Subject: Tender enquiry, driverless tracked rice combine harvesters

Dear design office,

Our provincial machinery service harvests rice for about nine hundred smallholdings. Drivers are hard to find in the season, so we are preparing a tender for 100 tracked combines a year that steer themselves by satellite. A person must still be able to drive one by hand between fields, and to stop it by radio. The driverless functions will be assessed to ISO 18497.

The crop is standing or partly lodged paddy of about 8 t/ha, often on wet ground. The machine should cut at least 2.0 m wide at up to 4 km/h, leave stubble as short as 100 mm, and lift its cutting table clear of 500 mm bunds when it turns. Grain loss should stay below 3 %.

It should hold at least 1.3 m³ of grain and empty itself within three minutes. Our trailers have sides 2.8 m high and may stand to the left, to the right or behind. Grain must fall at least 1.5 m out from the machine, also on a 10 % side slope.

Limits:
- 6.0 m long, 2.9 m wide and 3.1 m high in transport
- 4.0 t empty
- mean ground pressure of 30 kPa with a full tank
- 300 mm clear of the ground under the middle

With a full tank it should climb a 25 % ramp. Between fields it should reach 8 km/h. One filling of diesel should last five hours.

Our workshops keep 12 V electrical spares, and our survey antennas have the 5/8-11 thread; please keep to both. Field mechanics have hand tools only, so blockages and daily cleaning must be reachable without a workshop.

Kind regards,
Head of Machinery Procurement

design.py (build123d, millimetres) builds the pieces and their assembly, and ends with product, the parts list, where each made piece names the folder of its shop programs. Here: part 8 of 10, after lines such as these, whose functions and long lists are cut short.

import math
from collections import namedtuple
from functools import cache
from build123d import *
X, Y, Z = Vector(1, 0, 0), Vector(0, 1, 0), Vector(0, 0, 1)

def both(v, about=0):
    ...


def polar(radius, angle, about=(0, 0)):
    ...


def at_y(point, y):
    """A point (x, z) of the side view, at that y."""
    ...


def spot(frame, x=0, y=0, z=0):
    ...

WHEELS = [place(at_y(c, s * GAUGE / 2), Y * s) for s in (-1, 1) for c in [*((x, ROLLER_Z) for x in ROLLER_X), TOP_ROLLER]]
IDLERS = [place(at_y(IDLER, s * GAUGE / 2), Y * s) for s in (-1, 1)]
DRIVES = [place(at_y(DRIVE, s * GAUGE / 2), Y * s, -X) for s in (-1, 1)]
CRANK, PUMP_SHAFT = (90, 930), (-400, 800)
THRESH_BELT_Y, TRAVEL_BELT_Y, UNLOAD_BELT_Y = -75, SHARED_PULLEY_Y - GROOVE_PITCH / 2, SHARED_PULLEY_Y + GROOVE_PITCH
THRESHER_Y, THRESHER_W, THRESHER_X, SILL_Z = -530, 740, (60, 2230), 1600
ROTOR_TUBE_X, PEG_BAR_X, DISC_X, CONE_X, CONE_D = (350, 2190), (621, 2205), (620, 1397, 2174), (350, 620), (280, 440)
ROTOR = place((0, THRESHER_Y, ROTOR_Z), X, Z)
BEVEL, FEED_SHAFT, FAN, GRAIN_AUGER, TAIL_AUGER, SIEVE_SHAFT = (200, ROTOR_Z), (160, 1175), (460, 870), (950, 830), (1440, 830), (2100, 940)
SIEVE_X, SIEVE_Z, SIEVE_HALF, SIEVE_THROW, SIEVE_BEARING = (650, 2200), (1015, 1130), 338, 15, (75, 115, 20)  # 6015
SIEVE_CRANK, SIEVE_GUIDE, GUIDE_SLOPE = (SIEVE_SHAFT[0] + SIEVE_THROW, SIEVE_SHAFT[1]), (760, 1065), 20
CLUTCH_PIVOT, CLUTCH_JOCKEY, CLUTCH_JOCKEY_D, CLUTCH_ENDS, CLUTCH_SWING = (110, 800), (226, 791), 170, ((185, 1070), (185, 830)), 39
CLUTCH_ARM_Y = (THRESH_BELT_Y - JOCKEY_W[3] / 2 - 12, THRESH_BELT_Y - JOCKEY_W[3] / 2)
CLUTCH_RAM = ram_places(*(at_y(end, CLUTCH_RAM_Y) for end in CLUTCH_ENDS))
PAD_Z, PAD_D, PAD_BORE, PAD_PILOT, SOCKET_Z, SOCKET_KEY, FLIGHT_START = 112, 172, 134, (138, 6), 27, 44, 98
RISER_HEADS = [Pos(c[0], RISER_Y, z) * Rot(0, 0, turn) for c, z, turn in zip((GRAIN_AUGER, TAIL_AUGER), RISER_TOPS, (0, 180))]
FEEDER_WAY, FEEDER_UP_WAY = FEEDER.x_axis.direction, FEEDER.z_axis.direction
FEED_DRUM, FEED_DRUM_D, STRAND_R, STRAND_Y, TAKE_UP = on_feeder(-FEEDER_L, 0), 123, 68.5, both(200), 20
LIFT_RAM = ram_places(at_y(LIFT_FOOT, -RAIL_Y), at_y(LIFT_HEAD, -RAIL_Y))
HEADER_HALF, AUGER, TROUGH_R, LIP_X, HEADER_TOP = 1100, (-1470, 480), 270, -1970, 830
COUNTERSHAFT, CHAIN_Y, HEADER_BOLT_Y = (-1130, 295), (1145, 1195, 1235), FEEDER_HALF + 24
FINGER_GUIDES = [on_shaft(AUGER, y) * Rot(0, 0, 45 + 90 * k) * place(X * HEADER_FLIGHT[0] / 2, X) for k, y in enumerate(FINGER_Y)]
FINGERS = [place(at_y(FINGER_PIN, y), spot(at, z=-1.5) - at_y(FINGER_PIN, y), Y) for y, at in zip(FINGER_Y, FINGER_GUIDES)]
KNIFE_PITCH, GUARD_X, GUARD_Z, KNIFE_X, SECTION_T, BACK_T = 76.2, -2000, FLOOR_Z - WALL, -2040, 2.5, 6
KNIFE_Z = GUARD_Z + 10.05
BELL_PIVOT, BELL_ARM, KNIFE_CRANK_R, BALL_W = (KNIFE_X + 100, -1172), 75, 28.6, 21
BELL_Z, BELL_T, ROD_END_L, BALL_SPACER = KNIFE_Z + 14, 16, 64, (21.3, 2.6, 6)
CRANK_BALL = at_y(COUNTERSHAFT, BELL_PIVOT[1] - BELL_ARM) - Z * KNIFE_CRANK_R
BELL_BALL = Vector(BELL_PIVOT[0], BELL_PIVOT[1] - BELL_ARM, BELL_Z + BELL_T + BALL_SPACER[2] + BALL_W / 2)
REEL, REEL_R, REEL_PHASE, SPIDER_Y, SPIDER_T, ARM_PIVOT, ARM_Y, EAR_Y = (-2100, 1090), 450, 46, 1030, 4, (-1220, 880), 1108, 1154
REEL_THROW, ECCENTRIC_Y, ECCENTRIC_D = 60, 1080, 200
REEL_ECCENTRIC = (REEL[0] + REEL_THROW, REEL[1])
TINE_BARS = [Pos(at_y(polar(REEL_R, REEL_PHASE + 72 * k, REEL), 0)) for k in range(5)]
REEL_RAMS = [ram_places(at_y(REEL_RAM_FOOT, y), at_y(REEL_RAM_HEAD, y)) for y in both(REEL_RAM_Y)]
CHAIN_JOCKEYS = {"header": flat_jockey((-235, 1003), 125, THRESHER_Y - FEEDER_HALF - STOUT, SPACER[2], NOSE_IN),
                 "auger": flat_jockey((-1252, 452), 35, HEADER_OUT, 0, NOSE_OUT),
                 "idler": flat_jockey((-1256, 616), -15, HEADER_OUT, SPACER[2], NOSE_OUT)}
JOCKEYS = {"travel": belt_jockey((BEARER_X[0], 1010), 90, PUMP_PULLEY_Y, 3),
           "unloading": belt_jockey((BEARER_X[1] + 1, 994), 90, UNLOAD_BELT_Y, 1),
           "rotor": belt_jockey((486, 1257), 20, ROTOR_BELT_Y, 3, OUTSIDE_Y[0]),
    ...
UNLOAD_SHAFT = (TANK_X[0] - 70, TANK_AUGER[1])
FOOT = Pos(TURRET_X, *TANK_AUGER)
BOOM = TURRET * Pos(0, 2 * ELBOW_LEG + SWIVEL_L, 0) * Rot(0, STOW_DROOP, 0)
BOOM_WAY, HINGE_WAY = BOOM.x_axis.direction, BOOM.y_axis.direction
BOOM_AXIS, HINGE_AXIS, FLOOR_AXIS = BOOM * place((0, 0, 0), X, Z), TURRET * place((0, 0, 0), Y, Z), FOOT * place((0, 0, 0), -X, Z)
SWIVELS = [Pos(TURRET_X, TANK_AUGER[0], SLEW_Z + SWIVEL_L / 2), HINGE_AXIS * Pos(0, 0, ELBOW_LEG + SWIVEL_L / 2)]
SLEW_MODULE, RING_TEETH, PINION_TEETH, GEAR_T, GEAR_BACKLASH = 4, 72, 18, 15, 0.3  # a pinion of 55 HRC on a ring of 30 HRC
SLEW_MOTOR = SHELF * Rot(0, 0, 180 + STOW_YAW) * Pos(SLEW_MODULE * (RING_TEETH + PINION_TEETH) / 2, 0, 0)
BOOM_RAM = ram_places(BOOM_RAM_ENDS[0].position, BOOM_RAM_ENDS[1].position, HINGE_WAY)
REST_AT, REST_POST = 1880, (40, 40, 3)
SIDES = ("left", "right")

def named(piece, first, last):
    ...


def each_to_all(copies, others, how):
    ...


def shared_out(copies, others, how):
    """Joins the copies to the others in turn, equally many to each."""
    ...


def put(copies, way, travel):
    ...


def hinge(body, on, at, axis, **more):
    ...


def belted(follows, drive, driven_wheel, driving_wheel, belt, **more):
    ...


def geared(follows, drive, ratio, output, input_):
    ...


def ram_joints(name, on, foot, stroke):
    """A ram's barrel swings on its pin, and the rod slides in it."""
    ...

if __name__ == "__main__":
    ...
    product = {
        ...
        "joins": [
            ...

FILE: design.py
            ["Mirror stalk-1", "Platform-1", "weld"],
            *shared_out(named("Idler axle", 1, 2), named("Idler slide", 1, 2), "weld"),
            *shared_out(named("Wheel bearing outer", 1, 32), named("Roller", 1, 16), "press"),
            *shared_out(named("Wheel bearing outer", 33, 36), named("Idler", 1, 2), "press"),
            *shared_out(named("Mud seal", 1, 16), named("Roller", 1, 16), "press"),
            *shared_out(named("Mud seal", 17, 18), named("Idler", 1, 2), "press"),
            *shared_out(named("Axle circlip", 1, 16), named("Stub axle", 1, 16), "snap"),
            *shared_out(named("Axle circlip", 17, 18), named("Idler axle", 1, 2), "snap"),
            *shared_out(named("Hub cap", 1, 16), named("Roller", 1, 16), "press"),
            *shared_out(named("Hub cap", 17, 18), named("Idler", 1, 2), "press"),
            *each_to_all(named("Bearing pad", 1, 4), ["Left thresher wall-1"], "weld"),
            *each_to_all(["Front wall-1"], ["Left thresher wall-1", "Right thresher wall-1"], "weld"),
            *each_to_all(["Rear wall-1"], ["Left thresher wall-1", "Right thresher wall-1"], "weld"),
            *each_to_all(["Grain trough-1"], ["Left thresher wall-1", "Right thresher wall-1"], "weld"),
            *each_to_all(["Tailings trough-1"], ["Left thresher wall-1", "Right thresher wall-1"], "weld"),
            *each_to_all(["Feed pan-1"], ["Left thresher wall-1", "Right thresher wall-1"], "weld"),
            *each_to_all(named("Bearing pad", 5, 6), ["Right thresher wall-1"], "weld"),
            ["Clutch post-1", "Right thresher wall-1", "weld"],
            ["Clutch stud-1", "Right thresher wall-1", "weld"],
            ["Concave ledge-1", "Left thresher wall-1", "weld"],
            ["Concave ledge-2", "Right thresher wall-1", "weld"],
            *each_to_all(named("Wall rib", 1, 3), ["Left thresher wall-1"], "weld"),
            *each_to_all(named("Cover post", 1, 14), ["Left thresher wall-1"], "weld"),
            *each_to_all(named("Jockey bracket", 3, 7), ["Left thresher wall-1"], "weld"),
            *each_to_all([*named("Clinch nut", 1, 2), *named("Clinch nut", 5, 8)], ["Left thresher wall-1"], "press"),
            *each_to_all(named("Clinch nut", 3, 4), ["Right thresher wall-1"], "press"),
            ["Pan seal-1", "Feed pan-1", "glue"],
            *each_to_all(named("Fan spider", 1, 2), ["Fan core-1"], "weld"),
            *each_to_all(named("Fan blade", 1, 4), named("Fan spider", 1, 2), "weld"),
            *each_to_all(named("Spring pin 8x40", 1, 2), ["Fan shaft-1"], "press"),
            ["Riser flange-1", "Grain riser tube-1", "weld"],
            ["Riser floor-1", "Grain riser tube-1", "weld"],
            *shared_out(named("Riser hood", 1, 2), named("Riser floor", 1, 2), "weld"),
            ["Riser flange-2", "Tailings riser tube-1", "weld"],
            ["Riser floor-2", "Tailings riser tube-1", "weld"],
            *each_to_all(["Grain pan-1"], named("Sieve side", 1, 2), "weld"),
            *shared_out(named("Sieve ring", 1, 2), named("Sieve side", 1, 2), "weld"),
            *shared_out(named("Sieve bearing outer", 1, 2), named("Sieve ring", 1, 2), "press"),
            *shared_out(named("Sieve bearing inner", 1, 2), named("Eccentric", 1, 2), "press"),
            *each_to_all(named("Spring pin 8x70", 1, 2), ["Sieve shaft-1"], "press"),
            ["Rotor nose-1", "Rotor tube-1", "weld"],
            ["Rotor tail-1", "Rotor tube-1", "weld"],
            *each_to_all(named("Rotor disc", 1, 3), ["Rotor tube-1"], "weld"),
            *each_to_all(["Feed cone-1"], ["Rotor tube-1", "Rotor disc-1"], "weld"),
            *each_to_all(named("Cone flight", 1, 2), ["Feed cone-1"], "weld"),
            *shared_out(named("Peg", 1, 60), named("Peg bar", 1, 6), "weld"),
            ["Clutch hub-1", "Clutch arm-1", "weld"],
            ["Clutch stud-2", "Clutch arm-1", "weld"],
            *shared_out(["Pin circlip-2", "Pin circlip-1"], named("Clutch stud", 1, 2), "snap"),
            ["Pin circlip-3", "Clutch post-1", "snap"],
            *shared_out(named("Pin circlip", 4, 5), named("Ram pin 80", 1, 2), "snap"),
            *each_to_all(named("Feeder side", 1, 2), ["Feeder floor-1"], "weld"),
            *each_to_all(["Feeder roof-1"], named("Feeder side", 1, 2), "weld"),
            ["Feeder flange-1", "Feeder floor-1", "weld"],
            ["Feeder flange-2", "Feeder roof-1", "weld"],
            *each_to_all(named("Feeder gusset", 1, 2), ["Feeder roof-1", "Feeder flange-2"], "weld"),
            *each_to_all(named("Feeder gusset", 3, 4), ["Feeder floor-1", "Feeder flange-1"], "weld"),
            ["Jockey bracket-8", "Feeder side-1", "weld"],
            ["Feeder beam-1", "Feeder floor-1", "weld"],
            *each_to_all(named("Ram lug", 1, 2), ["Feeder floor-1", "Feeder beam-1"], "weld"),
            *shared_out(named("Pivot ring", 1, 2), named("Feeder side", 1, 2), "weld"),
            *each_to_all(named("Cover post", 15, 17), ["Feeder side-1"], "weld"),
            *each_to_all(named("Clinch nut", 9, 12), ["Feeder roof-1"], "press"),
            *shared_out(named("Pivot bush", 1, 2), named("Pivot ring", 1, 2), "press"),
            *each_to_all(named("Feeder drum disc", 1, 2), ["Feeder drum shaft-1"], "weld"),
            *each_to_all(["Feeder drum tube-1"], named("Feeder drum disc", 1, 2), "weld"),
            ["Cutter bar-1", "Header trough-1", "weld"],
            *each_to_all(["Nut bar-2", "Nut bar-4"], ["Lower header beam-1"], "weld"),
            *each_to_all(["Nut bar-3", "Nut bar-5"], ["Upper header beam-1"], "weld"),
            *each_to_all(named("Floor rib", 1, 5), ["Header trough-1", "Cutter bar-1", "Lower header beam-1"], "weld"),
            *each_to_all(named("Header wall", 1, 2), ["Header trough-1", "Cutter bar-1", "Lower header beam-1"], "weld"),
            *each_to_all(named("Short post", 1, 3), ["Lower header beam-1"], "weld"),
            *each_to_all(["Upper header beam-1"], ["Header trough-1", *named("Header wall", 1, 2), *named("Short post", 1, 3)], "weld"),
            *each_to_all(["Deck sleeve-19", "Deck sleeve-21"], ["Lower header beam-1"], "weld"),
            *each_to_all(["Deck sleeve-20", "Deck sleeve-22"], ["Upper header beam-1"], "weld"),
            *each_to_all(named("Pivot ear", 1, 2), ["Upper header beam-1"], "weld"),
            *shared_out(named("Divider", 1, 2), named("Header wall", 1, 2), "weld"),
            *shared_out(named("Wall stud", 1, 2), named("Header wall", 1, 2), "weld"),
            *each_to_all(named("Jockey bracket", 9, 10), ["Header wall-2"], "weld"),
            *each_to_all(named("Cover post", 18, 20), ["Header wall-2"], "weld"),
            ["Bell bracket-1", "Header wall-1", "weld"],
            ["Bell post-1", "Bell bracket-1", "weld"],
            ["Knife head-1", "Knife back-1", "weld"],
            ["Bush-1", "Bell crank-1", "press"],
            ["Post circlip-1", "Bell post-1", "snap"],
            *each_to_all(named("Drive disc", 1, 2), ["Auger stub-1"], "weld"),
            ["Auger drum-1", "Drive disc-2", "weld"],
            *each_to_all(named("Right flight", 1, 6), ["Auger drum-1"], "weld"),
            ["Left flight-1", "Auger drum-1", "weld"],
            ["Bush-2", "Drum cap-2", "press"],
            *each_to_all(named("Crank web", 1, 2), ["Finger pin-1"], "weld"),
            ["Plain stub-1", "Crank web-2", "weld"],
            ["Keyed stub-2", "Crank web-1", "weld"],
            ["Bush-3", "Drum cap-1", "press"],
            *each_to_all(named("Finger guide", 1, 11), ["Auger drum-1"], "snap"),
            ["Left reel arm-1", "Arm tube-1", "weld"],
            ["Right reel arm-1", "Arm tube-1", "weld"],
            ["Wall stud-3", "Left reel arm-1", "weld"],
            ["Wall stud-4", "Right reel arm-1", "weld"],
            *each_to_all(named("Cover post", 21, 22), ["Right reel arm-1"], "weld"),
            *each_to_all(named("Bush", 4, 5), ["Arm tube-1"], "press"),
            ["Plate wheel 30T-1", "Idler hub-1", "weld"],
            ["Plate wheel 17T-1", "Idler hub-1", "weld"],
            *each_to_all(named("Idler bearing outer", 1, 2), ["Idler hub-1"], "press"),
            *each_to_all(named("Idler bearing inner", 1, 2), ["Right pivot pin-1"], "press"),
            ["Idler circlip-1", "Right pivot pin-1", "snap"],
            ["Left reel stub-1", "Reel tube-1", "weld"],
            ["Right reel stub-1", "Reel tube-1", "weld"],
            *each_to_all(named("Spider", 1, 2), ["Reel tube-1"], "weld"),
            *shared_out(["Bush-6", "Bush-8", "Bush-10", "Bush-12", "Bush-14", "Bush-7", "Bush-9", "Bush-11", "Bush-13", "Bush-15"], named("Spider", 1, 2), "press"),
            *shared_out(named("Bar crank", 1, 5), named("Tine bar", 1, 5), "weld"),
            *shared_out(named("Crank pin", 1, 5), named("Bar crank", 1, 5), "weld"),
            *shared_out(named("Spring pin 8x40", 3, 7), named("Tine bar", 1, 5), "press"),
            *shared_out(named("Bar plug", 1, 10), named("Tine bar", 1, 5), "press"),
            *shared_out(named("Pin circlip", 6, 9), named("Wall stud", 1, 4), "snap"),
            *each_to_all(named("Lid end", 1, 2), ["Thresher lid-1"], "weld"),
            ["Lid rail-1", "Thresher lid-1", "weld"],
            ["Rest post-1", "Thresher lid-1", "weld"],
            ["Cradle-1", "Rest post-1", "weld"],
            ["Cradle pad-1", "Cradle-1", "glue"],
            ["Tank front-1", "Tank floor-1", "weld"],
            ["Tank back-1", "Tank floor-1", "weld"],
            *each_to_all(named("Clinch nut", 13, 15), ["Tank front-1"], "press"),
            *each_to_all(named("Clinch nut", 16, 19), ["Tank back-1"], "press"),
            *each_to_all(["Auger roof-1"], ["Tank front-1", "Tank back-1"], "weld"),
            *each_to_all(named("Tank foot", 1, 2), ["Tank front-1"], "weld"),
            *each_to_all(named("Tank foot", 3, 4), ["Tank back-1"], "weld"),
            ["Tank beam-1", "Tank back-1", "weld"],
            *each_to_all(named("Deck sleeve", 17, 18), ["Tank beam-1"], "weld"),
            *each_to_all(["Tank left side-1"], ["Tank floor-1", "Tank front-1", "Tank back-1"], "weld"),
            *each_to_all(["Tank roof-1"], ["Tank front-1", "Tank back-1", "Tank left side-1"], "weld"),
            *each_to_all(named("Clinch nut", 20, 23), ["Tank roof-1"], "press"),
            ["Outlet tube-1", "Tank back-1", "weld"],
            ["Tube flange-1", "Outlet tube-1", "weld"],
            ["Tank roof-1", "Antenna stud-1", "weld"],
            ["Camera arm-1", "Tank back-1", "weld"],
            ["Column foot-1", "Upright tube-1", "weld"],
            ["Slew shelf-1", "Upright tube-1", "weld"],
            ["Ram shelf-1", "Turret tube-1", "weld"],
            *each_to_all(named("Foot lug", 1, 2), ["Ram shelf-1"], "weld"),
            ["Ring gear-1", "Turret tube-1", "weld"],
            ["Tube flange-2", "Turret tube-1", "weld"],
            ["Root flange-1", "Boom tube-1", "weld"],
            *each_to_all(["Lever web-1"], ["Boom tube-1", "Root flange-1"], "weld"),
            *each_to_all(named("Lever lug", 1, 2), ["Root flange-1"], "weld"),
            ["Lever lug-2", "Lever web-1", "weld"],
            ["Tube flange-3", "Boom tube-1", "weld"],
            ["Bush-16", "Hanger-1", "press"],
            ["Spout auger flighting-1", "Spout auger shaft-1", "weld"],
            ["Tube flange-4", "Spout tube-1", "weld"],
            ["Spout back-1", "Spout tube-1", "weld"],
            ["Spout-1", "Spout back-1", "weld"],
            ["Spout front-1", "Spout-1", "weld"],
            ["Boom band-1", "Spout tube-1", "glue"],
            *shared_out(named("Pin circlip", 10, 11), named("Ram pin 80", 3, 4), "snap"),
            ["Side console-1", "Bonnet-1", "weld"],
            ["Seat bearer-1", "Bonnet-1", "weld"],
            ["Antenna mast-1", "Side console-1", "weld"],
            ["Antenna stud-2", "Antenna mast-1", "weld"],
            *each_to_all(named("Clinch nut", 24, 25), ["Side console-1"], "press"),
            *each_to_all(named("Clinch nut", 26, 31), ["Bonnet-1"], "press"),
            ["Pre-cleaner-1", "Air cleaner-1", "clamp"],
            ["Bonnet plug-1", "Bonnet-1", "snap"],
            *each_to_all(named("Console cheek", 1, 2), ["Console-1"], "weld"),
            ["Handrail-1", "Console-1", "weld"],
            *each_to_all(named("Clinch nut", 32, 35), ["Console-1"], "press"),
            *each_to_all(named("Standoff", 1, 4), ["Electrics panel-1"], "press"),
            *each_to_all(named("Strut", 1, 2), ["Strut foot-1"], "weld"),
            *each_to_all(["Strut stay-1"], named("Strut", 1, 2), "weld"),
            *each_to_all(named("Canopy bar", 1, 2), named("Strut", 1, 2), "weld"),
            ["Filler cap-1", "Fuel tank-1", "snap"],
            *each_to_all(named("Upper cheek", 1, 2), ["Straw hood-1"], "weld"),
            *each_to_all(named("Chute vane", 1, 4), ["Straw chute-1"], "weld"),
            ["Hood face-1", "Front hood-1", "weld"],
            *each_to_all(["Front cover-1"], ["Front hood-1", "Hood face-1"], "weld"),
            ["Mirror arm-1", "Hood face-1", "weld"],
            ["Right mirror-1", "Mirror stalk-1", "clamp"],
            ["Left mirror-1", "Mirror arm-1", "clamp"],
            *shared_out(named("Cover post", 23, 26), named("Short post", 4, 5), "weld"),
            *shared_out(named("Tapped bar", 1, 2), ["Deck bearer-3", "Deck bearer-6"], "weld"),
            *shared_out(named("Flight 140", 1, 10), named("Cross auger shaft", 1, 2), "weld"),
            *each_to_all(named("Flight 140", 11, 17), ["Grain riser shaft-1"], "weld"),
            *each_to_all(named("Flight 140", 18, 20), ["Tailings riser shaft-1"], "weld"),
            *each_to_all(named("Flight 180", 1, 8), ["Tank auger shaft-1"], "weld"),
            *each_to_all(named("Flight 180", 9, 15), ["Upright auger shaft-1"], "weld"),
            ["Flight 180-16", "Keyed stub-1", "weld"],

            *each_to_all(named("Flight 180", 17, 25), ["Boom auger shaft-1"], "weld"),
            ["Pivot plate-1", "Left thresher wall-1", "weld"],
            ["Pivot plate-2", "Right thresher wall-1", "weld"],
            *each_to_all(["Bulkhead-1"], ["Left thresher wall-1", "Right thresher wall-1"], "weld"),
            *each_to_all(["Fan hood-1"], ["Left thresher wall-1", "Right thresher wall-1"], "weld"),
            ["Side deflector-1", "Left thresher wall-1", "weld"],
            ["Side deflector-2", "Right thresher wall-1", "weld"],
            ["Inlet ramp-1", "Left thresher wall-1", "weld"],
            ["Inlet ramp-2", "Right thresher wall-1", "weld"],
            *each_to_all(["Feeder beam-2"], named("Pivot plate", 1, 2), "weld"),
            *each_to_all(["Inlet roof-1"], named("Pivot plate", 1, 2), "weld"),
            *shared_out(named("Stop strip", 1, 2), named("Pivot plate", 1, 2), "weld"),
            *each_to_all(["Front wall-1"], named("Pivot plate", 1, 2), "weld"),
            *each_to_all(["Feed pan-1"], named("Pivot plate", 1, 2), "weld"),
            ["Inlet roof-1", "Front wall-1", "weld"],
            *each_to_all(named("Inlet ramp", 1, 2), ["Bulkhead-1"], "weld"),
            *shared_out(named("Spring pin 8x70", 3, 4), named("Cover post", 5, 6), "press"),
            *each_to_all(named("Rethresher beater", 1, 2), ["Tailings riser shaft-1"], "weld"),
            ["Rethresher beater-3", "Riser floor-2", "weld"],
            ["Riser seal-1", "Tank left side-1", "glue"],
            ["Riser seal-2", "Right thresher wall-1", "glue"],
            *each_to_all(named("Chaffer fin", 1, 24), named("Sieve side", 1, 2), "weld"),
            ["Chaffer fin-25", "Bulkhead-1", "weld"],
            *shared_out(named("Rub bar", 1, 24), named("Concave", 1, 3), "weld"),
            *shared_out(named("Concave rib", 1, 6), named("Concave", 1, 3), "weld"),
            *shared_out(named("Nut bar", 15, 17), named("Rotor disc", 1, 3), "weld"),
            *shared_out(named("Nut bar", 18, 20), named("Rotor disc", 1, 3), "weld"),
            *shared_out(named("Nut bar", 21, 23), named("Rotor disc", 1, 3), "weld"),
            *shared_out(named("Nut bar", 24, 26), named("Rotor disc", 1, 3), "weld"),
            *shared_out(named("Nut bar", 27, 29), named("Rotor disc", 1, 3), "weld"),
            *shared_out(named("Nut bar", 30, 32), named("Rotor disc", 1, 3), "weld"),
            *each_to_all(["Feeder doubler-1"], ["Feeder side-1", "Pivot ring-1"], "weld"),
            *each_to_all(["Feeder doubler-2"], ["Feeder side-2", "Pivot ring-2"], "weld"),
            ["Middle plate-1", "Lower header beam-1", "weld"],
            *shared_out(named("Spring pin 8x40", 9, 12), named("Trunnion", 1, 2), "press"),
            ["Post circlip-2", "Rotor gearbox input-1", "snap"],
            ["Thresher lid-1", "Deck sleeve-23", "weld"],
            ["Deck sleeve-23", "Lid rail-1", "weld"],
            *each_to_all(named("Lid rib", 1, 2), ["Thresher lid-1"], "weld"),
            ["Plain stub-2", "Spout auger shaft-1", "weld"],
            *each_to_all(named("Clinch nut", 92, 99), ["Equipment tray-1"], "press"),
            *each_to_all(named("Clinch nut", 80, 81), ["Platform-1"], "press"),
            *each_to_all([*named("Clinch nut", 36, 37), "Clinch nut-86", "Clinch nut-88", "Clinch nut-90", *named("Clinch nut", 119, 120)], ["Left thresher wall-1"], "press"),
            *shared_out(named("Clinch nut", 54, 63), named("Side deflector", 1, 2), "press"),
            *each_to_all(named("Clinch nut", 40, 42), ["Fan hood-1"], "press"),
            *each_to_all(named("Clinch nut", 43, 49), ["Grain trough-1"], "press"),
            *each_to_all(named("Clinch nut", 50, 53), ["Tailings trough-1"], "press"),
            *each_to_all([*named("Clinch nut", 38, 39), "Clinch nut-87", "Clinch nut-89", "Clinch nut-91", *named("Clinch nut", 121, 122)], ["Right thresher wall-1"], "press"),
            *each_to_all(named("Clinch nut", 108, 109), ["Return chute-1"], "press"),
            *shared_out(named("Clinch nut", 110, 113), named("Sieve side", 1, 2), "press"),
            *each_to_all(named("Clinch nut", 64, 67), ["Grain sieve-1"], "press"),
            *each_to_all(named("Clinch nut", 68, 69), ["Feeder side-2"], "press"),
            *each_to_all(named("Clinch nut", 114, 116), ["Header wall-1"], "press"),
            *each_to_all(named("Clinch nut", 70, 73), ["Auger drum-1"], "press"),
            *each_to_all(named("Clinch nut", 74, 75), ["Tank floor-1"], "press"),
            *each_to_all([*named("Clinch nut", 76, 79), *named("Clinch nut", 117, 118)], ["Bonnet-1"], "press"),
            *each_to_all(named("Clinch nut", 82, 85), ["Engine screen-1"], "press"),
            *each_to_all(named("Clinch nut", 100, 107), ["Electrics panel-1"], "press"),
            ["Tank roof-1", "Tank floor-1", "weld"],
            ["Spring pin 8x40-8", "Boom auger shaft-1", "press"],
        ],
        "joints": [
            # While the boom lies under 20 degrees, the controller keeps reel arms + 1.7 x header under 21 degrees by the rams' sensors: the reel then stays 85 from the spout.
            hinge("crankshaft", "frame", at_y(CRANK, 130), -Y, after={"header": 0, "reel arms": 0, "clutch": 0}),
            *[hinge(f"{name} jockey", "header" if name in CHAIN_JOCKEYS else "frame", at_y(j.centre, j.y), -Y) for name, j in JOCKEYS.items()],
            hinge("transaxle input", "frame", at_y(PUMP_SHAFT, 70), -Y),
            *[hinge(f"{side} sprocket", "frame", spot(at, z=-200), -Y) for side, at in zip(SIDES, DRIVES)],
            *[hinge(f"{side} idler", "frame", at.position, -Y) for side, at in zip(SIDES, IDLERS)],
            *[hinge(f"roller {k}", "frame", at.position, -Y) for k, at in enumerate(WHEELS, 1)],
            hinge("clutch", "frame", at_y(CLUTCH_PIVOT, CLUTCH_ARM_Y[1] - 20), Y, range=[0, CLUTCH_SWING]),
            *ram_joints("clutch ram", "frame", CLUTCH_RAM[0], (-5, 65)),
            hinge("threshing jockey", "clutch", at_y(CLUTCH_JOCKEY, THRESH_BELT_Y), -Y),
            hinge("fan", "frame", at_y(FAN, THRESHER_Y), -Y),
            hinge("rotor input", "frame", at_y(BEVEL, THRESHER_Y - 200), -Y),
            hinge("rotor", "frame", spot(ROTOR, z=DISC_X[1]), -X),
            hinge("grain auger", "frame", at_y(GRAIN_AUGER, THRESHER_Y), -Y),
            hinge("tailings auger", "frame", at_y(TAIL_AUGER, THRESHER_Y), -Y),
            hinge("grain riser", "frame", RISER_HEADS[0].position, -Z),
            hinge("tailings riser", "frame", RISER_HEADS[1].position, -Z),
            hinge("sieve crank", "frame", at_y(SIEVE_SHAFT, THRESHER_Y), -Y),
            hinge("sieve", "sieve crank", at_y(SIEVE_CRANK, THRESHER_Y), -Y),
            hinge("header", "frame", at_y(FEED_SHAFT, THRESHER_Y), Y, range=[-4.4, 16]),  # knife 50 to 860 high
            *ram_joints("lift ram", "frame", LIFT_RAM[0], (-45, 185)),
            hinge("feeder shaft", "frame", at_y(FEED_SHAFT, THRESHER_Y), -Y),
            hinge("feeder drum", "header", at_y(FEED_DRUM, THRESHER_Y), -Y),
            hinge("countershaft", "header", at_y(COUNTERSHAFT, 0), -Y),
            hinge("header auger", "header", at_y(AUGER, 0), -Y),
            *[hinge(f"finger {k}", "header", at.position, -Y) for k, at in enumerate(FINGERS, 1)],
            {"name": "pitman", "type": "ball", "on": "countershaft", "moves": "pitman", "at": CRANK_BALL, "axis": Y},
            hinge("bell crank", "header", (*BELL_PIVOT, BELL_Z + 8), Z),
            {"name": "knife", "type": "slide", "on": "header", "moves": "knife", "at": (KNIFE_X, 0, KNIFE_Z - BACK_T / 2), "axis": Y, "range": both(KNIFE_PITCH / 2 + 2)},
            hinge("reel arms", "header", at_y(ARM_PIVOT, 0), Y, range=[-9, 21]),
            *[joint for side, ends in zip(SIDES, REEL_RAMS) for joint in ram_joints(f"{side} reel ram", "header", ends[0], (-86, 184))],
            hinge("reel idler", "header", at_y(ARM_PIVOT, CHAIN_Y[1]), -Y),
            hinge("reel", "reel arms", at_y(REEL, 0), -Y),
            hinge("eccentric spider", "reel arms", at_y(REEL_ECCENTRIC, ECCENTRIC_Y), -Y),
            *[hinge(f"tine bar {k}", "reel", at.position, -Y) for k, at in enumerate(TINE_BARS, 1)],
            hinge("unloading input", "frame", at_y(UNLOAD_SHAFT, 250), -Y),
            hinge("tank auger", "frame", spot(FLOOR_AXIS, z=800), -X),
            hinge("upright auger", "frame", spot(FOOT, z=SOCKET_Z), -Z),
            hinge("turret", "frame", SWIVELS[0].position, Z, range=[0, 270], after={"boom": 20}),
            hinge("slew pinion", "frame", spot(SLEW_MOTOR, z=-40), Z),
            hinge("hinge auger", "turret", spot(HINGE_AXIS, z=SOCKET_Z), -HINGE_WAY),
            hinge("boom", "turret", SWIVELS[1].position, -HINGE_WAY, range=[0, 45]),
            *ram_joints("boom ram", "turret", BOOM_RAM[0], (-5, 195)),
            hinge("boom auger", "boom", spot(BOOM, REST_AT), -BOOM_WAY),
        ],
        "loops": [
            {"between": ["clutch ram rod", "clutch"], "at": CLUTCH_RAM[1].position, "axis": Y},
            {"between": ["sieve", "frame"], "type": "slot", "at": at_y(SIEVE_GUIDE, THRESHER_Y - SIEVE_HALF - 9), "axis": Y, "along": at_y(polar(1, GUIDE_SLOPE), 0)},
            {"between": ["lift ram rod", "header"], "at": LIFT_RAM[1].position, "axis": Y},
            *[{"between": [f"{side} reel ram rod", "reel arms"], "at": ends[1].position, "axis": Y} for side, ends in zip(SIDES, REEL_RAMS)],
            *[{"between": [f"tine bar {k}", "eccentric spider"], "at": spot(at, REEL_THROW, ECCENTRIC_Y), "axis": Y} for k, at in enumerate(TINE_BARS, 1)],
            *[{"between": [f"finger {k}", "header auger"], "type": "slot", "at": spot(guide, z=-1.5), "axis": Y, "along": finger.z_axis.direction}
              for k, (finger, guide) in enumerate(zip(FINGERS, FINGER_GUIDES), 1)],
            {"between": ["pitman", "bell crank"], "type": "ball", "at": BELL_BALL, "axis": Z},
            {"between": ["knife", "bell crank"], "type": "slot", "at": (KNIFE_X, BELL_PIVOT[1], KNIFE_Z + 5), "axis": Z, "along": X},
            {"between": ["boom ram rod", "boom"], "at": BOOM_RAM[1].position, "axis": HINGE_WAY},
        ],
        "couples": [
            *[belted(f"{side} idler", f"{side} sprocket", f"Idler-{k}", f"Drive sprocket-{k}", f"Track-{k}") for k, side in enumerate(SIDES, 1)],
            *[belted(f"roller {n}", f"{side} sprocket", f"Roller-{n}", f"Drive sprocket-{k}", f"Track-{k}") for k, side in enumerate(SIDES, 1) for n in range(8 * k - 7, 8 * k + 1)],
            geared("rotor", "rotor input", 1 / 2.15, "Rotor gearbox output-1", "Rotor gearbox input-1"),
            geared("grain riser", "grain auger", 1, "Mitre gear-2", "Mitre gear-1"),
            geared("tailings riser", "tailings auger", 1, "Mitre gear-4", "Mitre gear-3"),
            belted("feeder drum", "feeder shaft", "Feeder drum tube-1", "Sprocket 27T-1", "Feeder chain-1"),
            geared("tank auger", "unloading input", 1 / 3, "Unloading gearbox output-1", "Unloading gearbox input-1"),
            geared("upright auger", "tank auger", 1, "Mitre gear-6", "Mitre gear-5"),
            geared("hinge auger", "upright auger", 1, "Mitre gear-8", "Mitre gear-7"),
            geared("boom auger", "hinge auger", 1, "Mitre gear-10", "Mitre gear-9"),
            {"follows": "slew pinion", "drive": "turret", "ratio": -RING_TEETH / PINION_TEETH, "between": ["Slew pinion-1", "Ring gear-1"]},
            belted("travel jockey", "crankshaft", "Jockey pulley 3B-1", "Crank pulley 170x3B-2", "Travel belt-1"),
            belted("transaxle input", "crankshaft", "Crank pulley 170x3B-3", "Crank pulley 170x3B-2", "Travel belt-1"),
            belted("threshing jockey", "crankshaft", "Clutch jockey pulley-1", "Crank pulley 170x3B-1", "Threshing belt-1", crossed=True),
            belted("fan", "crankshaft", "Pulley 280x3B-1", "Crank pulley 170x3B-1", "Threshing belt-1"),
            belted("auger jockey", "countershaft", "Flat jockey pulley-3", "Sprocket 15T-1", "Auger chain-1"),
            belted("header auger", "countershaft", "Sprocket 42T-1", "Sprocket 15T-1", "Auger chain-1"),
            belted("idler jockey", "header auger", "Flat jockey pulley-4", "Sprocket 15T-3", "Idler chain-1"),
            belted("reel idler", "header auger", "Plate wheel 30T-1", "Sprocket 15T-3", "Idler chain-1"),
            belted("reel", "reel idler", "Sprocket 42T-2", "Plate wheel 17T-1", "Reel chain-1"),
            belted("header jockey", "feeder shaft", "Flat jockey pulley-2", "Sprocket 15T-2", "Header chain-1"),
            belted("countershaft", "feeder shaft", "Sprocket 21T-1", "Sprocket 15T-2", "Header chain-1"),
            belted("rotor jockey", "fan", "Jockey pulley 3B-2", "Pulley 200x3B-1", "Rotor belt-1"),
            belted("rotor input", "fan", "Pulley 200x3B-2", "Pulley 200x3B-1", "Rotor belt-1"),
            belted("tailings jockey", "grain auger", "Jockey pulley 1B-3", "Pulley 224x1B-4", "Tailings belt-1"),
            belted("tailings auger", "grain auger", "Pulley 224x1B-5", "Pulley 224x1B-4", "Tailings belt-1"),
            belted("feeder jockey", "rotor input", "Flat jockey pulley-1", "Pulley 125x2B-1", "Feeder belt-1", crossed=True),
            belted("feeder shaft", "rotor input", "Pulley 280x2B-1", "Pulley 125x2B-1", "Feeder belt-1"),
            belted("grain jockey", "fan", "Jockey pulley 1B-2", "Pulley 112x1B-1", "Grain belt-1"),
            belted("grain auger", "fan", "Pulley 224x1B-1", "Pulley 112x1B-1", "Grain belt-1"),
            belted("sieve jockey", "tailings auger", "Jockey pulley 1B-4", "Pulley 112x1B-2", "Sieve belt-1"),
            belted("sieve crank", "tailings auger", "Pulley 224x1B-2", "Pulley 112x1B-2", "Sieve belt-1"),
            belted("unloading jockey", "crankshaft", "Jockey pulley 1B-1", "Crank pulley 170x3B-2", "Unloading belt-1"),
            belted("unloading input", "crankshaft", "Pulley 224x1B-3", "Crank pulley 170x3B-2", "Unloading belt-1"),
        ],
        "drives": [
            {"joint": "crankshaft", "by": ["Engine-1", "Crankshaft-1"], "rated": 294, "peak": 350, "speed": 14400},
            *[{"joint": f"{side} sprocket", "by": ["Transaxle-1", f"Half shaft-{k}"], "rated": 2000, "peak": 3000, "speed": 1185, "brake": True} for k, side in enumerate(SIDES, 1)],
            {"joint": "clutch", "by": ["Clutch ram barrel-1", "Clutch ram rod-1"], "rated": 80, "peak": 85, "speed": 20},  # at 35 bar
            {"joint": "header", "by": ["Lift ram barrel-1", "Lift ram rod-1"], "rated": 14000, "peak": 15000, "speed": 6, "brake": True},
            {"joint": "reel arms", "by": ["Reel ram barrel-1", "Reel ram rod-1"], "rated": 5000, "peak": 6500, "speed": 10, "brake": True},
            {"joint": "turret", "by": ["Slew motor-1", "Slew motor shaft-1"], "rated": 380, "peak": 600, "speed": 12, "brake": True},
            {"joint": "boom", "by": ["Boom ram barrel-1", "Boom ram rod-1"], "rated": 2800, "peak": 3400, "speed": 8, "brake": True},
        ],
        "order": [
            {"group": "chassis", "steps": [
                {"put": ["Main rail-1"]},
                put(["Main rail-2"], Z, 160),
                put(named("Deck bearer", 1, 6), Z, 20),
                put(named("Deck sleeve", 1, 16), Z, 80),
                put(named("Side rail", 1, 2), Z, 80),
                put(named("Arch", 1, 4), -Z, 20),
                put(named("Track beam", 1, 2), -Z, 110),
                put(named("Roller post", 1, 2), Z, 20),
                put(named("Stub axle", 1, 8), -Y, 90),
                put(named("Stub axle", 9, 16), Y, 90),
                put(["Axle support-1"], -HINGE_WAY, 70),
                {"put": ["Axle support-2"], "path": [-Y * 22, -Z * 400]},
                put(["Lift lug-1"], -Y, 20),
                put(["Lift lug-2"], X, 2510),
                put(named("Slide guide", 1, 2), Z, 20),
                put(named("Bearing pad", 9, 10), Z, 20),
                put(named("Tension plate", 1, 2), Z, 100),
                put(named("Outrigger", 1, 2), -X, 30),
                put(named("Platform post", 1, 4), Z, 20),
                put(["Equipment tray-1"], Z, 20),
                put(["Footstep-1"], Z, 190),
                put(named("Stop strip", 3, 4), Z, 20),
                put(["Platform-1"], Z, 70),
                put(["Fuel tray-1"], Z, 20),
                put(named("Short post", 4, 5), Z, 20),
                put(named("Cover post", 23, 26), Z, 50),
                put(["Tapped bar-1"], Z, 20),
                put(["Tapped bar-2"], X, 20),
                put(named("Jockey bracket", 1, 2), -Y, 60),
                put(["Mirror stalk-1"], Z, 20),
            ]},
            {"put": ["@chassis"]},
            {"put": named("Clinch nut", 80, 81), "path": [-Z * 15, -Y * 1950]},
            {"group": "left idler slide", "steps": [
                {"put": ["Idler slide-1"]},
                put(["Idler axle-1"], -Y, 80),
            ]},
            put(["@left idler slide"], X, 200),
            {"group": "right idler slide", "steps": [
                {"put": ["Idler slide-2"]},
                put(["Idler axle-2"], Y, 80),
            ]},
            put(["@right idler slide"], X, 200),
            {"put": ["Jam nut-1"], "path": [-X * 18, Z * 1750]},
            {"put": ["Jam nut-2"], "path": [-X * 18, Z * 1750]},
            {"put": ["Bolt M16x110-1"], "path": [-X * 130, -Y * 550]},
            {"put": ["Bolt M16x110-2"], "path": [-X * 130, Y * 700]},
            put(named("Bolt M10x25", 1, 4), Z, 40),
            {"group": "roller 1", "steps": [
                {"put": ["Roller-1"]},
                put(["Wheel bearing outer-1", "Wheel bearing inner-1"], -Y, 60),
                put(["Roller spacer-1"], Y, 20),
                put(["Wheel bearing outer-2", "Wheel bearing inner-2"], Y, 60),
                put(["Mud seal-1"], Y, 40),
            ]},
            put(["@roller 1"], -Y, 200),
            {"group": "roller 2", "steps": [
                {"put": ["Roller-2"]},
                put(["Wheel bearing outer-3", "Wheel bearing inner-3"], -Y, 60),
                put(["Roller spacer-2"], Y, 20),
                put(["Wheel bearing outer-4", "Wheel bearing inner-4"], Y, 60),
                put(["Mud seal-2"], Y, 40),
            ]},
            put(["@roller 2"], -Y, 200),
            {"group": "roller 3", "steps": [
                {"put": ["Roller-3"]},
                put(["Wheel bearing outer-5", "Wheel bearing inner-5"], -Y, 60),
                put(["Roller spacer-3"], Y, 20),
                put(["Wheel bearing outer-6", "Wheel bearing inner-6"], Y, 60),
                put(["Mud seal-3"], Y, 40),
            ]},
            put(["@roller 3"], -Y, 200),
            {"group": "roller 4", "steps": [
                {"put": ["Roller-4"]},
                put(["Wheel bearing outer-7", "Wheel bearing inner-7"], -Y, 60),
                put(["Roller spacer-4"], Y, 20),
                put(["Wheel bearing outer-8", "Wheel bearing inner-8"], Y, 60),
                put(["Mud seal-4"], Y, 40),
            ]},
            put(["@roller 4"], -Y, 200),
            {"group": "roller 5", "steps": [
                {"put": ["Roller-5"]},
                put(["Wheel bearing outer-9", "Wheel bearing inner-9"], -Y, 60),
                put(["Roller spacer-5"], Y, 20),
                put(["Wheel bearing outer-10", "Wheel bearing inner-10"], Y, 60),
                put(["Mud seal-5"], Y, 40),
            ]},
            put(["@roller 5"], -Y, 200),
            {"group": "roller 6", "steps": [
                {"put": ["Roller-6"]},
                put(["Wheel bearing outer-11", "Wheel bearing inner-11"], -Y, 60),
                put(["Roller spacer-6"], Y, 20),
                put(["Wheel bearing outer-12", "Wheel bearing inner-12"], Y, 60),
                put(["Mud seal-6"], Y, 40),
            ]},
            put(["@roller 6"], -Y, 200),
            {"group": "roller 7", "steps": [
                {"put": ["Roller-7"]},
                put(["Wheel bearing outer-13", "Wheel bearing inner-13"], -Y, 60),
                put(["Roller spacer-7"], Y, 20),
                put(["Wheel bearing outer-14", "Wheel bearing inner-14"], Y, 60),
                put(["Mud seal-7"], Y, 40),
            ]},
            put(["@roller 7"], -Y, 200),
            {"group": "roller 8", "steps": [
                {"put": ["Roller-8"]},
                put(["Wheel bearing outer-15", "Wheel bearing inner-15"], -Y, 60),
                put(["Roller spacer-8"], Y, 20),
                put(["Wheel bearing outer-16", "Wheel bearing inner-16"], Y, 60),
                put(["Mud seal-8"], Y, 40),
            ]},
            put(["@roller 8"], -Y, 200),
            {"group": "roller 9", "steps": [
                {"put": ["Roller-9"]},
                put(["Wheel bearing outer-17", "Wheel bearing inner-17"], Y, 60),
                put(["Roller spacer-9"], -Y, 20),
                put(["Wheel bearing outer-18", "Wheel bearing inner-18"], -Y, 60),
                put(["Mud seal-9"], -Y, 40),
            ]},
            put(["@roller 9"], Y, 200),
            {"group": "roller 10", "steps": [
                {"put": ["Roller-10"]},
                put(["Wheel bearing outer-19", "Wheel bearing inner-19"], Y, 60),
                put(["Roller spacer-10"], -Y, 20),
                put(["Wheel bearing outer-20", "Wheel bearing inner-20"], -Y, 60),
                put(["Mud seal-10"], -Y, 40),
            ]},
            put(["@roller 10"], Y, 200),
            {"group": "roller 11", "steps": [
                {"put": ["Roller-11"]},
                put(["Wheel bearing outer-21", "Wheel bearing inner-21"], Y, 60),
                put(["Roller spacer-11"], -Y, 20),
                put(["Wheel bearing outer-22", "Wheel bearing inner-22"], -Y, 60),
                put(["Mud seal-11"], -Y, 40),
            ]},
            put(["@roller 11"], Y, 200),
            {"group": "roller 12", "steps": [
                {"put": ["Roller-12"]},
                put(["Wheel bearing outer-23", "Wheel bearing inner-23"], Y, 60),
                put(["Roller spacer-12"], -Y, 20),
                put(["Wheel bearing outer-24", "Wheel bearing inner-24"], -Y, 60),
                put(["Mud seal-12"], -Y, 40),
            ]},
            put(["@roller 12"], Y, 200),
            {"group": "roller 13", "steps": [
                {"put": ["Roller-13"]},
                put(["Wheel bearing outer-25", "Wheel bearing inner-25"], Y, 60),
                put(["Roller spacer-13"], -Y, 20),
                put(["Wheel bearing outer-26", "Wheel bearing inner-26"], -Y, 60),
                put(["Mud seal-13"], -Y, 40),
            ]},
            put(["@roller 13"], Y, 200),
            {"group": "roller 14", "steps": [
                {"put": ["Roller-14"]},
                put(["Wheel bearing outer-27", "Wheel bearing inner-27"], Y, 60),
                put(["Roller spacer-14"], -Y, 20),
                put(["Wheel bearing outer-28", "Wheel bearing inner-28"], -Y, 60),
                put(["Mud seal-14"], -Y, 40),
            ]},
            put(["@roller 14"], Y, 200),
            {"group": "roller 15", "steps": [
                {"put": ["Roller-15"]},
                put(["Wheel bearing outer-29", "Wheel bearing inner-29"], Y, 60),
                put(["Roller spacer-15"], -Y, 20),
                put(["Wheel bearing outer-30", "Wheel bearing inner-30"], -Y, 60),
                put(["Mud seal-15"], -Y, 40),
            ]},
            put(["@roller 15"], Y, 200),
            {"group": "roller 16", "steps": [
                {"put": ["Roller-16"]},
                put(["Wheel bearing outer-31", "Wheel bearing inner-31"], Y, 60),
                put(["Roller spacer-16"], -Y, 20),
                put(["Wheel bearing outer-32", "Wheel bearing inner-32"], -Y, 60),
                put(["Mud seal-16"], -Y, 40),
            ]},
            put(["@roller 16"], Y, 200),
            {"group": "left idler", "steps": [
                {"put": ["Idler-1"]},
                put(["Wheel bearing outer-33", "Wheel bearing inner-33"], -Y, 60),
                put(["Idler spacer-1"], Y, 20),
                put(["Wheel bearing outer-34", "Wheel bearing inner-34"], Y, 60),
                put(["Mud seal-17"], Y, 40),
            ]},
            put(["@left idler"], -Y, 90),
            {"group": "right idler", "steps": [
                {"put": ["Idler-2"]},
                put(["Wheel bearing outer-35", "Wheel bearing inner-35"], Y, 60),
                put(["Idler spacer-2"], -Y, 20),
                put(["Wheel bearing outer-36", "Wheel bearing inner-36"], -Y, 60),
                put(["Mud seal-18"], -Y, 40),
            ]},
            put(["@right idler"], Y, 90),
            put(named("Axle circlip", 1, 8), -Y, 20),
            put(named("Axle circlip", 9, 16), Y, 20),
            put(["Axle circlip-17"], -Y, 20),
            put(["Axle circlip-18"], Y, 20),
            put(named("Hub cap", 1, 8), -Y, 30),
            put(named("Hub cap", 9, 16), Y, 30),
            put(["Hub cap-17"], -Y, 30),
            put(["Hub cap-18"], Y, 30),
            put(["Transaxle-1", *named("Half shaft", 1, 2), "Transaxle input-1"], -X, 230),
            {"put": ["Bolt M12x30-1"], "path": [-Y * 47, -Z * 300]},
            {"put": ["Bolt M12x30-2"], "path": [-Y * 47, Z * 1650]},
            {"put": ["Bolt M12x30-3"], "path": [-Y * 47, Z * 1550]},
            {"put": ["Bolt M12x30-4"], "path": [-Y * 47, Z * 1550]},
            {"put": ["Bolt M12x30-5"], "path": [Y * 47, -Z * 300]},
            {"put": ["Bolt M12x30-6"], "path": [Y * 47, -Z * 350]},
            {"put": ["Bolt M12x30-7"], "path": [Y * 47, -Z * 400]},
            {"put": ["Bolt M12x30-8"], "path": [Y * 47, -X * 600]},
            put(["Drive sprocket-1"], -Y, 50),
            {"put": ["Drive sprocket-2"], "path": [Y * 30, -Z * 500]},
            put(named("Bolt M12x45", 1, 6), -Y, 80),
            put(named("Bolt M12x45", 7, 12), Y, 80),
            put([*named("Clinch nut", 92, 93), *named("Clinch nut", 95, 97)], -Z, 30),
            {"put": ["Clinch nut-94", *named("Clinch nut", 98, 99)], "path": [-Z * 15, -X * 600]},
            put(["Battery-1"], Y, 390),
            {"put": ["Battery strap-1"], "path": [Z * 55, X * 230, -Z * 45, Y * 550]},
            {"put": ["Bolt M6x16-1"], "path": [Z * 30, -Y * 1650]},
            {"put": ["Bolt M6x16-2"], "path": [Z * 30, Y * 200]},
            {"put": ["Oil tank-1"], "path": [X * 330, HINGE_WAY * 2100]},
            {"put": ["Bolt M6x16-3"], "path": [Z * 30, X * 2750]},
            {"put": ["Bolt M6x16-4"], "path": [Z * 30, Y * 200]},
            put(["Valve block-1"], -Y, 310),
            {"put": ["Bolt M6x16-5"], "path": [Z * 30, -Y * 1400]},
            {"put": ["Bolt M6x16-6"], "path": [Z * 30, X * 3000]},
            put(["Fuse box-1"], X, 280),
            {"put": ["Bolt M6x16-7"], "path": [Z * 30, X * 2750]},
            {"put": ["Bolt M6x16-8"], "path": [Z * 30, X * 2750]},
            put(["Grommet-1"], Z, 40),
            put(["Key 12x56-4"], X, 30),
            put(["Crank pulley 170x3B-3"], -Y, 110),
            {"put": ["Set screw-1"], "path": [-Z * 22, X * 2700]},
            put(named("Engine mount", 1, 4), Z, 20),
            {"group": "engine", "steps": [
                {"put": ["Engine-1", "Crankshaft-1"]},
                put(["Key 12x56-1"], X, 40),
                put(["Crank pulley 170x3B-2"], -Y, 190),
                put(["Set screw-3"], -Z, 90),
                put(["Key 12x56-2"], X, 40),
                put(["Crank pulley 170x3B-1"], -Y, 110),
                put(["Set screw-4"], -Z, 30),
                put(["Hydraulic pump-1"], X, 150),
                put(named("Bolt M10x25", 5, 6), X, 50),
                put(["Silencer-1"], -Z, 1320),
                put(named("Bolt M10x25", 7, 8), X, 50),
            ]},
            put(["@engine"], Y, 910),
            {"put": ["Bolt M10x130-1"], "path": [Z * 146, Y * 950]},
            {"put": ["Bolt M10x130-2"], "path": [Z * 146, Y * 450]},
            put(named("Bolt M10x130", 3, 4), Z, 160),
            put(named("Nut M10", 1, 4), -Z, 30),
            put(["Radiator-1"], Z, 20),
            put(named("Bolt M10x90", 3, 4), Z, 790),
            put(named("Nut M10", 5, 6), -Z, 30),
            put(["Speed actuator-1"], Z, 200),
            put(named("Bolt M8x25", 25, 26), -X, 190),
            put(["Nut bar-1"], Z, 150),
            put(["Jockey pulley 3B-1", "Jockey spindle 3B-1"], -Y, 20),
            put(["Bolt M12x80-7"], -Y, 100),
            {"put": ["Travel belt-1"], "in_place": "wound"},
            {"group": "thresher", "steps": [
                {"group": "thresher case", "steps": [
                    {"put": ["Left thresher wall-1"]},
                    put(named("Bearing pad", 1, 4), Y, 20),
                    put(["Pivot plate-1"], Y, 20),
                    put(["Front wall-1"], Z, 270),
                    put(["Rear wall-1"], Z, 200),
                    {"group": "fan hood", "steps": [
                        {"put": ["Fan hood-1"]},
                        put(named("Clinch nut", 40, 42), X, 330),
                    ]},
                    put(["@fan hood"], Y, 20),
                    {"group": "grain trough", "steps": [
                        {"put": ["Grain trough-1"]},
                        put(named("Clinch nut", 43, 45), Z, 310),
                        put(named("Clinch nut", 46, 47), (0.6428, 0, 0.766), 290),
                        put(named("Clinch nut", 48, 49), (-0.4695, 0, 0.8829), 270),
                    ]},
                    put(["@grain trough"], Y, 20),
                    {"group": "tailings trough", "steps": [
                        {"put": ["Tailings trough-1"]},
                        put(named("Clinch nut", 50, 51), (0.6428, 0, 0.766), 290),
                        put(named("Clinch nut", 52, 53), (-0.4695, 0, 0.8829), 270),
                    ]},
                    put(["@tailings trough"], Y, 20),
                    put(["Feed pan-1"], Y, 760),
                    put(["Feeder beam-2"], Y, 20),
                    put(["Inlet roof-1"], Y, 750),
                    put(["Stop strip-1"], Y, 750),
                    put(["Bulkhead-1"], Y, 760),
                    put(["Chaffer fin-25"], Y, 730),
                    put(["Inlet ramp-1"], Y, 760),
                    put(["Inlet ramp-2"], Y, 270),
                    put(["Stop strip-2"], Y, 90),
                    {"group": "left deflector", "steps": [
                        {"put": ["Side deflector-1"]},
                        put(named("Clinch nut", 54, 58), -Y, 50),
                    ]},
                    put(["@left deflector"], Z, 450),
                    {"group": "right wall", "steps": [
                        {"put": ["Right thresher wall-1"]},
                        put(named("Bearing pad", 5, 6), -Y, 30),
                        put(["Pivot plate-2"], -Y, 30),
                        {"group": "right deflector", "steps": [
                            {"put": ["Side deflector-2"]},
                            put(named("Clinch nut", 59, 63), Y, 50),
                        ]},
                        put(["@right deflector"], -Y, 30),
                        put(["Clutch post-1"], Y, 70),
                        put(["Clutch stud-1"], Y, 70),
                    ]},
                    put(["@right wall"], Y, 50),
                    put(named("Concave ledge", 1, 2), Z, 90),
                    put(named("Wall rib", 1, 3), -Y, 70),
                    put(named("Cover post", 1, 14), -Y, 70),
                    put(named("Jockey bracket", 3, 7), -Y, 70),
                ]},
                {"put": ["@thresher case"]},
                {"put": ["Clinch nut-1"], "path": [Y * 14, Z * 300]},
                {"put": ["Clinch nut-2"], "path": [Y * 14, Z * 100]},
                {"put": ["Clinch nut-3"], "path": [-Y * 14, Z * 300]},
                {"put": ["Clinch nut-4"], "path": [-Y * 14, Z * 100]},
                {"put": ["Clinch nut-5"], "path": [Y * 15, X * 1600]},
                {"put": ["Clinch nut-6"], "path": [Y * 15, X * 1050]},
                {"put": ["Clinch nut-7"], "path": [Y * 15, X * 1000]},
                {"put": ["Clinch nut-8"], "path": [Y * 15, X * 450]},
                {"put": ["Clinch nut-36"], "path": [Y * 15, -FEEDER_WAY * 400]},
                {"put": ["Clinch nut-37"], "path": [Y * 15, Z * 100, -FEEDER_WAY * 650]},
                {"put": ["Clinch nut-38"], "path": [-Y * 15, Z * 100, -FEEDER_WAY * 650]},
                {"put": ["Clinch nut-39"], "path": [-Y * 15, -FEEDER_WAY * 400]},
                {"put": ["Clinch nut-86", "Clinch nut-88", "Clinch nut-90"], "path": [-Z * 15, -Y * 200]},
                {"put": ["Clinch nut-87", "Clinch nut-89", "Clinch nut-91"], "path": [-Z * 15, Y * 100]},
                {"put": named("Clinch nut", 119, 120), "path": [Y * 15, Z * 850]},
                {"put": named("Clinch nut", 121, 122), "path": [-Y * 15, Z * 850]},
                put(named("Spring pin 8x70", 3, 4), Z, 50),
                put(["Pan seal-1"], FEEDER_UP_WAY, 390),
                put(["Sieve seal-2"], X, 1350),
                {"put": named("Washer M6", 10, 14), "path": [-Y * 12, Z * 500]},
                {"put": named("Bolt M6x16", 36, 40), "path": [-Y * 30, Z * 450]},
                put(["Sieve seal-1"], X, 1350),
                {"put": named("Washer M6", 5, 9), "path": [Y * 12, Z * 500]},
                {"put": named("Bolt M6x16", 31, 35), "path": [Y * 30, Z * 450]},
                {"group": "fan wheel", "steps": [
                    {"put": ["Fan core-1"]},
                    put(named("Fan spider", 1, 2), Y, 580),
                    put(named("Fan blade", 1, 4), Y, 600),
                ]},
                put(["@fan wheel"], (-0.5, 0, -0.866), 400),
                put(["Fan shaft-1"], Y, 860),
                {"put": ["Spring pin 8x40-1"], "path": [X * 42, Z * 67, Y * 850]},
                {"put": ["Spring pin 8x40-2"], "path": [X * 42, Z * 67, Y * 250]},
                {"group": "return chute", "steps": [
                    {"put": ["Return chute-1"]},
                    put(named("Clinch nut", 108, 109), -Y, 150),
                ]},
                put(["@return chute"], X, 960),
                put(named("Bolt M6x16", 9, 10), Y, 80),
                put(["Bearing housing-1", "Bearing insert-1"], -Y, 170),
                put(["Bearing housing-2", "Bearing insert-2"], Y, 160),
                put(named("Bolt M10x25", 9, 10), -Y, 50),
                put(named("Bolt M10x25", 11, 12), Y, 50),
                {"put": ["Collar screw-1"], "path": [Z * 16, -Y * 150]},
                {"put": ["Collar screw-2"], "path": [-Z * 16, Y * 150]},
                put(["Fan scroll-1"], (-0.5, 0, -0.866), 280),
                put(named("Bolt M6x16", 90, 92), -X, 40),
                put(named("Bolt M6x16", 93, 95), -Z, 40),
                put(["Fan shutter-1"], -Y, 70),
                put(named("Hand knob", 5, 6), -Y, 40),
                put(["Fan shutter-2"], Y, 70),
                put(named("Hand knob", 7, 8), Y, 40),
                put(named("Trough door", 1, 2), -Z, 120),
                put([*named("Hand knob", 9, 10), *named("Hand knob", 13, 14)], (-0.6428, 0, -0.766), 60),
                put([*named("Hand knob", 11, 12), *named("Hand knob", 15, 16)], (0.4695, 0, -0.8829), 70),
                put(["Riser seal-2"], Y, 70),
                {"group": "grain auger", "steps": [
                    {"put": ["Cross auger shaft-1"]},
                    put(["Flight 140-1"], Y, 850),
                    put(["Flight 140-2"], Y, 710),
                    put(["Flight 140-3"], Y, 560),
                    put(["Flight 140-4"], Y, 410),
                    put(["Flight 140-5"], Y, 260),
                    put(["Key-2"], X, 30),
                ]},
                put(["@grain auger"], Y, 1040),
                {"group": "grain riser", "steps": [
                    {"put": ["Elbow-1"]},
                    put(["Mitre case-1", *named("Mitre gear", 1, 2)], X, 190),
                    put(named("Bolt M6x20", 1, 4), X, 40),
                    {"group": "grain riser screw", "steps": [
                        {"put": ["Grain riser shaft-1"]},
                        put(["Flight 140-11"], Z, 1150),
                        put(["Flight 140-12"], Z, 1000),
                        put(["Flight 140-13"], Z, 850),
                        put(["Flight 140-14"], Z, 700),
                        put(["Flight 140-15"], Z, 550),
                        put(["Flight 140-16"], Z, 410),
                        put(["Flight 140-17"], Z, 260),
                        put(["Key-3"], X, 30),
                    ]},
                    put(["@grain riser screw"], Z, 60),
                    {"group": "grain riser tube", "steps": [
                        {"put": ["Grain riser tube-1"]},
                        put(["Riser flange-1"], Z, 930),
                        put(["Riser floor-1"], Z, 30),
                        put(["Riser hood-1"], Z, 150),
                    ]},
                    put(["@grain riser tube"], Z, 20),
                    {"put": ["Bolt M8x25-1"], "path": [Z * 40, Y * 100]},
                    {"put": ["Bolt M8x25-2"], "path": [Z * 40, Y * 100]},
                    {"put": ["Bolt M8x25-3"], "path": [Z * 40, -Y * 100]},
                    {"put": ["Bolt M8x25-4"], "path": [Z * 40, -Y * 100]},
                    put(["Bearing housing-3", "Bearing insert-3"], Z, 60),
                    put(named("Bolt M10x30", 1, 2), Z, 60),
                    {"put": ["Nut M10-7"], "path": [-Z * 21, Y * 200]},
                    {"put": ["Nut M10-8"], "path": [-Z * 21, Y * 200]},
                    put(["Collar screw-3"], Y, 30),
                ]},
                put(["@grain riser"], Y, 150),
                {"group": "tailings auger", "steps": [
                    {"put": ["Cross auger shaft-2"]},
                    put(["Flight 140-6"], Y, 850),
                    put(["Flight 140-7"], Y, 710),
                    put(["Flight 140-8"], Y, 560),
                    put(["Flight 140-9"], Y, 410),
                    put(["Flight 140-10"], Y, 260),
                    put(["Key-4"], X, 30),
                ]},
                put(["@tailings auger"], Y, 1220),
                {"group": "tailings riser", "steps": [
                    {"put": ["Elbow-2"]},
                    put(["Mitre case-2", *named("Mitre gear", 3, 4)], X, 190),
                    put(named("Bolt M6x20", 5, 8), X, 40),
                    {"group": "tailings riser screw", "steps": [
                        {"put": ["Tailings riser shaft-1"]},
                        put(["Flight 140-18"], Z, 610),
                        put(["Flight 140-19"], Z, 460),
                        put(["Flight 140-20"], Z, 310),
                        put(named("Rethresher beater", 1, 2), Z, 170),
                        put(["Key-5"], X, 30),
                    ]},
                    put(["@tailings riser screw"], Z, 60),
                    {"group": "tailings riser tube", "steps": [
                        {"put": ["Tailings riser tube-1"]},
                        put(["Riser flange-2"], Z, 390),
                        put(["Riser floor-2"], Z, 30),
                        put(["Rethresher beater-3"], Z, 110),
                        put(["Riser hood-2"], Z, 150),
                    ]},
                    put(["@tailings riser tube"], Z, 20),
                    {"put": ["Bolt M8x25-5"], "path": [Z * 40, Y * 100]},
                    {"put": ["Bolt M8x25-6"], "path": [Z * 40, Y * 100]},
                    {"put": ["Bolt M8x25-7"], "path": [Z * 40, -Y * 100]},
                    {"put": ["Bolt M8x25-8"], "path": [Z * 40, -Y * 100]},
                    put(["Bearing housing-4", "Bearing insert-4"], Z, 60),
                    put(named("Bolt M10x30", 3, 4), Z, 60),
                    {"put": ["Nut M10-9"], "path": [-Z * 21, -Y * 200]},
                    {"put": ["Nut M10-10"], "path": [-Z * 22, -X * 25, -Y * 200]},
                    put(["Collar screw-4"], -Y, 30),
                ]},
                put(["@tailings riser"], Y, 160),
                {"put": ["Bolt M8x16-1"], "path": [-Y * 81, Z * 1200]},
                {"put": ["Bolt M8x16-2"], "path": [-Y * 72, Z * 1200]},
                {"put": ["Bolt M8x16-3"], "path": [-Y * 31, -Z * 100]},
                {"put": ["Bolt M8x16-4"], "path": [-Y * 31, -Z * 100]},
                {"put": ["Bolt M8x16-5"], "path": [-Y * 221, Z * 1200]},
                {"put": ["Bolt M8x16-6"], "path": [-Y * 72, X * 350, Z * 1200]},
                {"put": ["Bolt M8x16-7"], "path": [-Y * 31, -Z * 100]},
                {"put": ["Bolt M8x16-8"], "path": [-Y * 31, -Z * 100]},
                put(["Bearing housing-5", "Bearing insert-5"], -Y, 170),
                put(["Bearing housing-6", "Bearing insert-6"], -Y, 170),
                put(named("Bolt M10x25", 13, 16), -Y, 50),
                {"put": ["Collar screw-5"], "path": [Z * 16, -Y * 150]},
                {"put": ["Collar screw-6"], "path": [Z * 16, -Y * 150]},
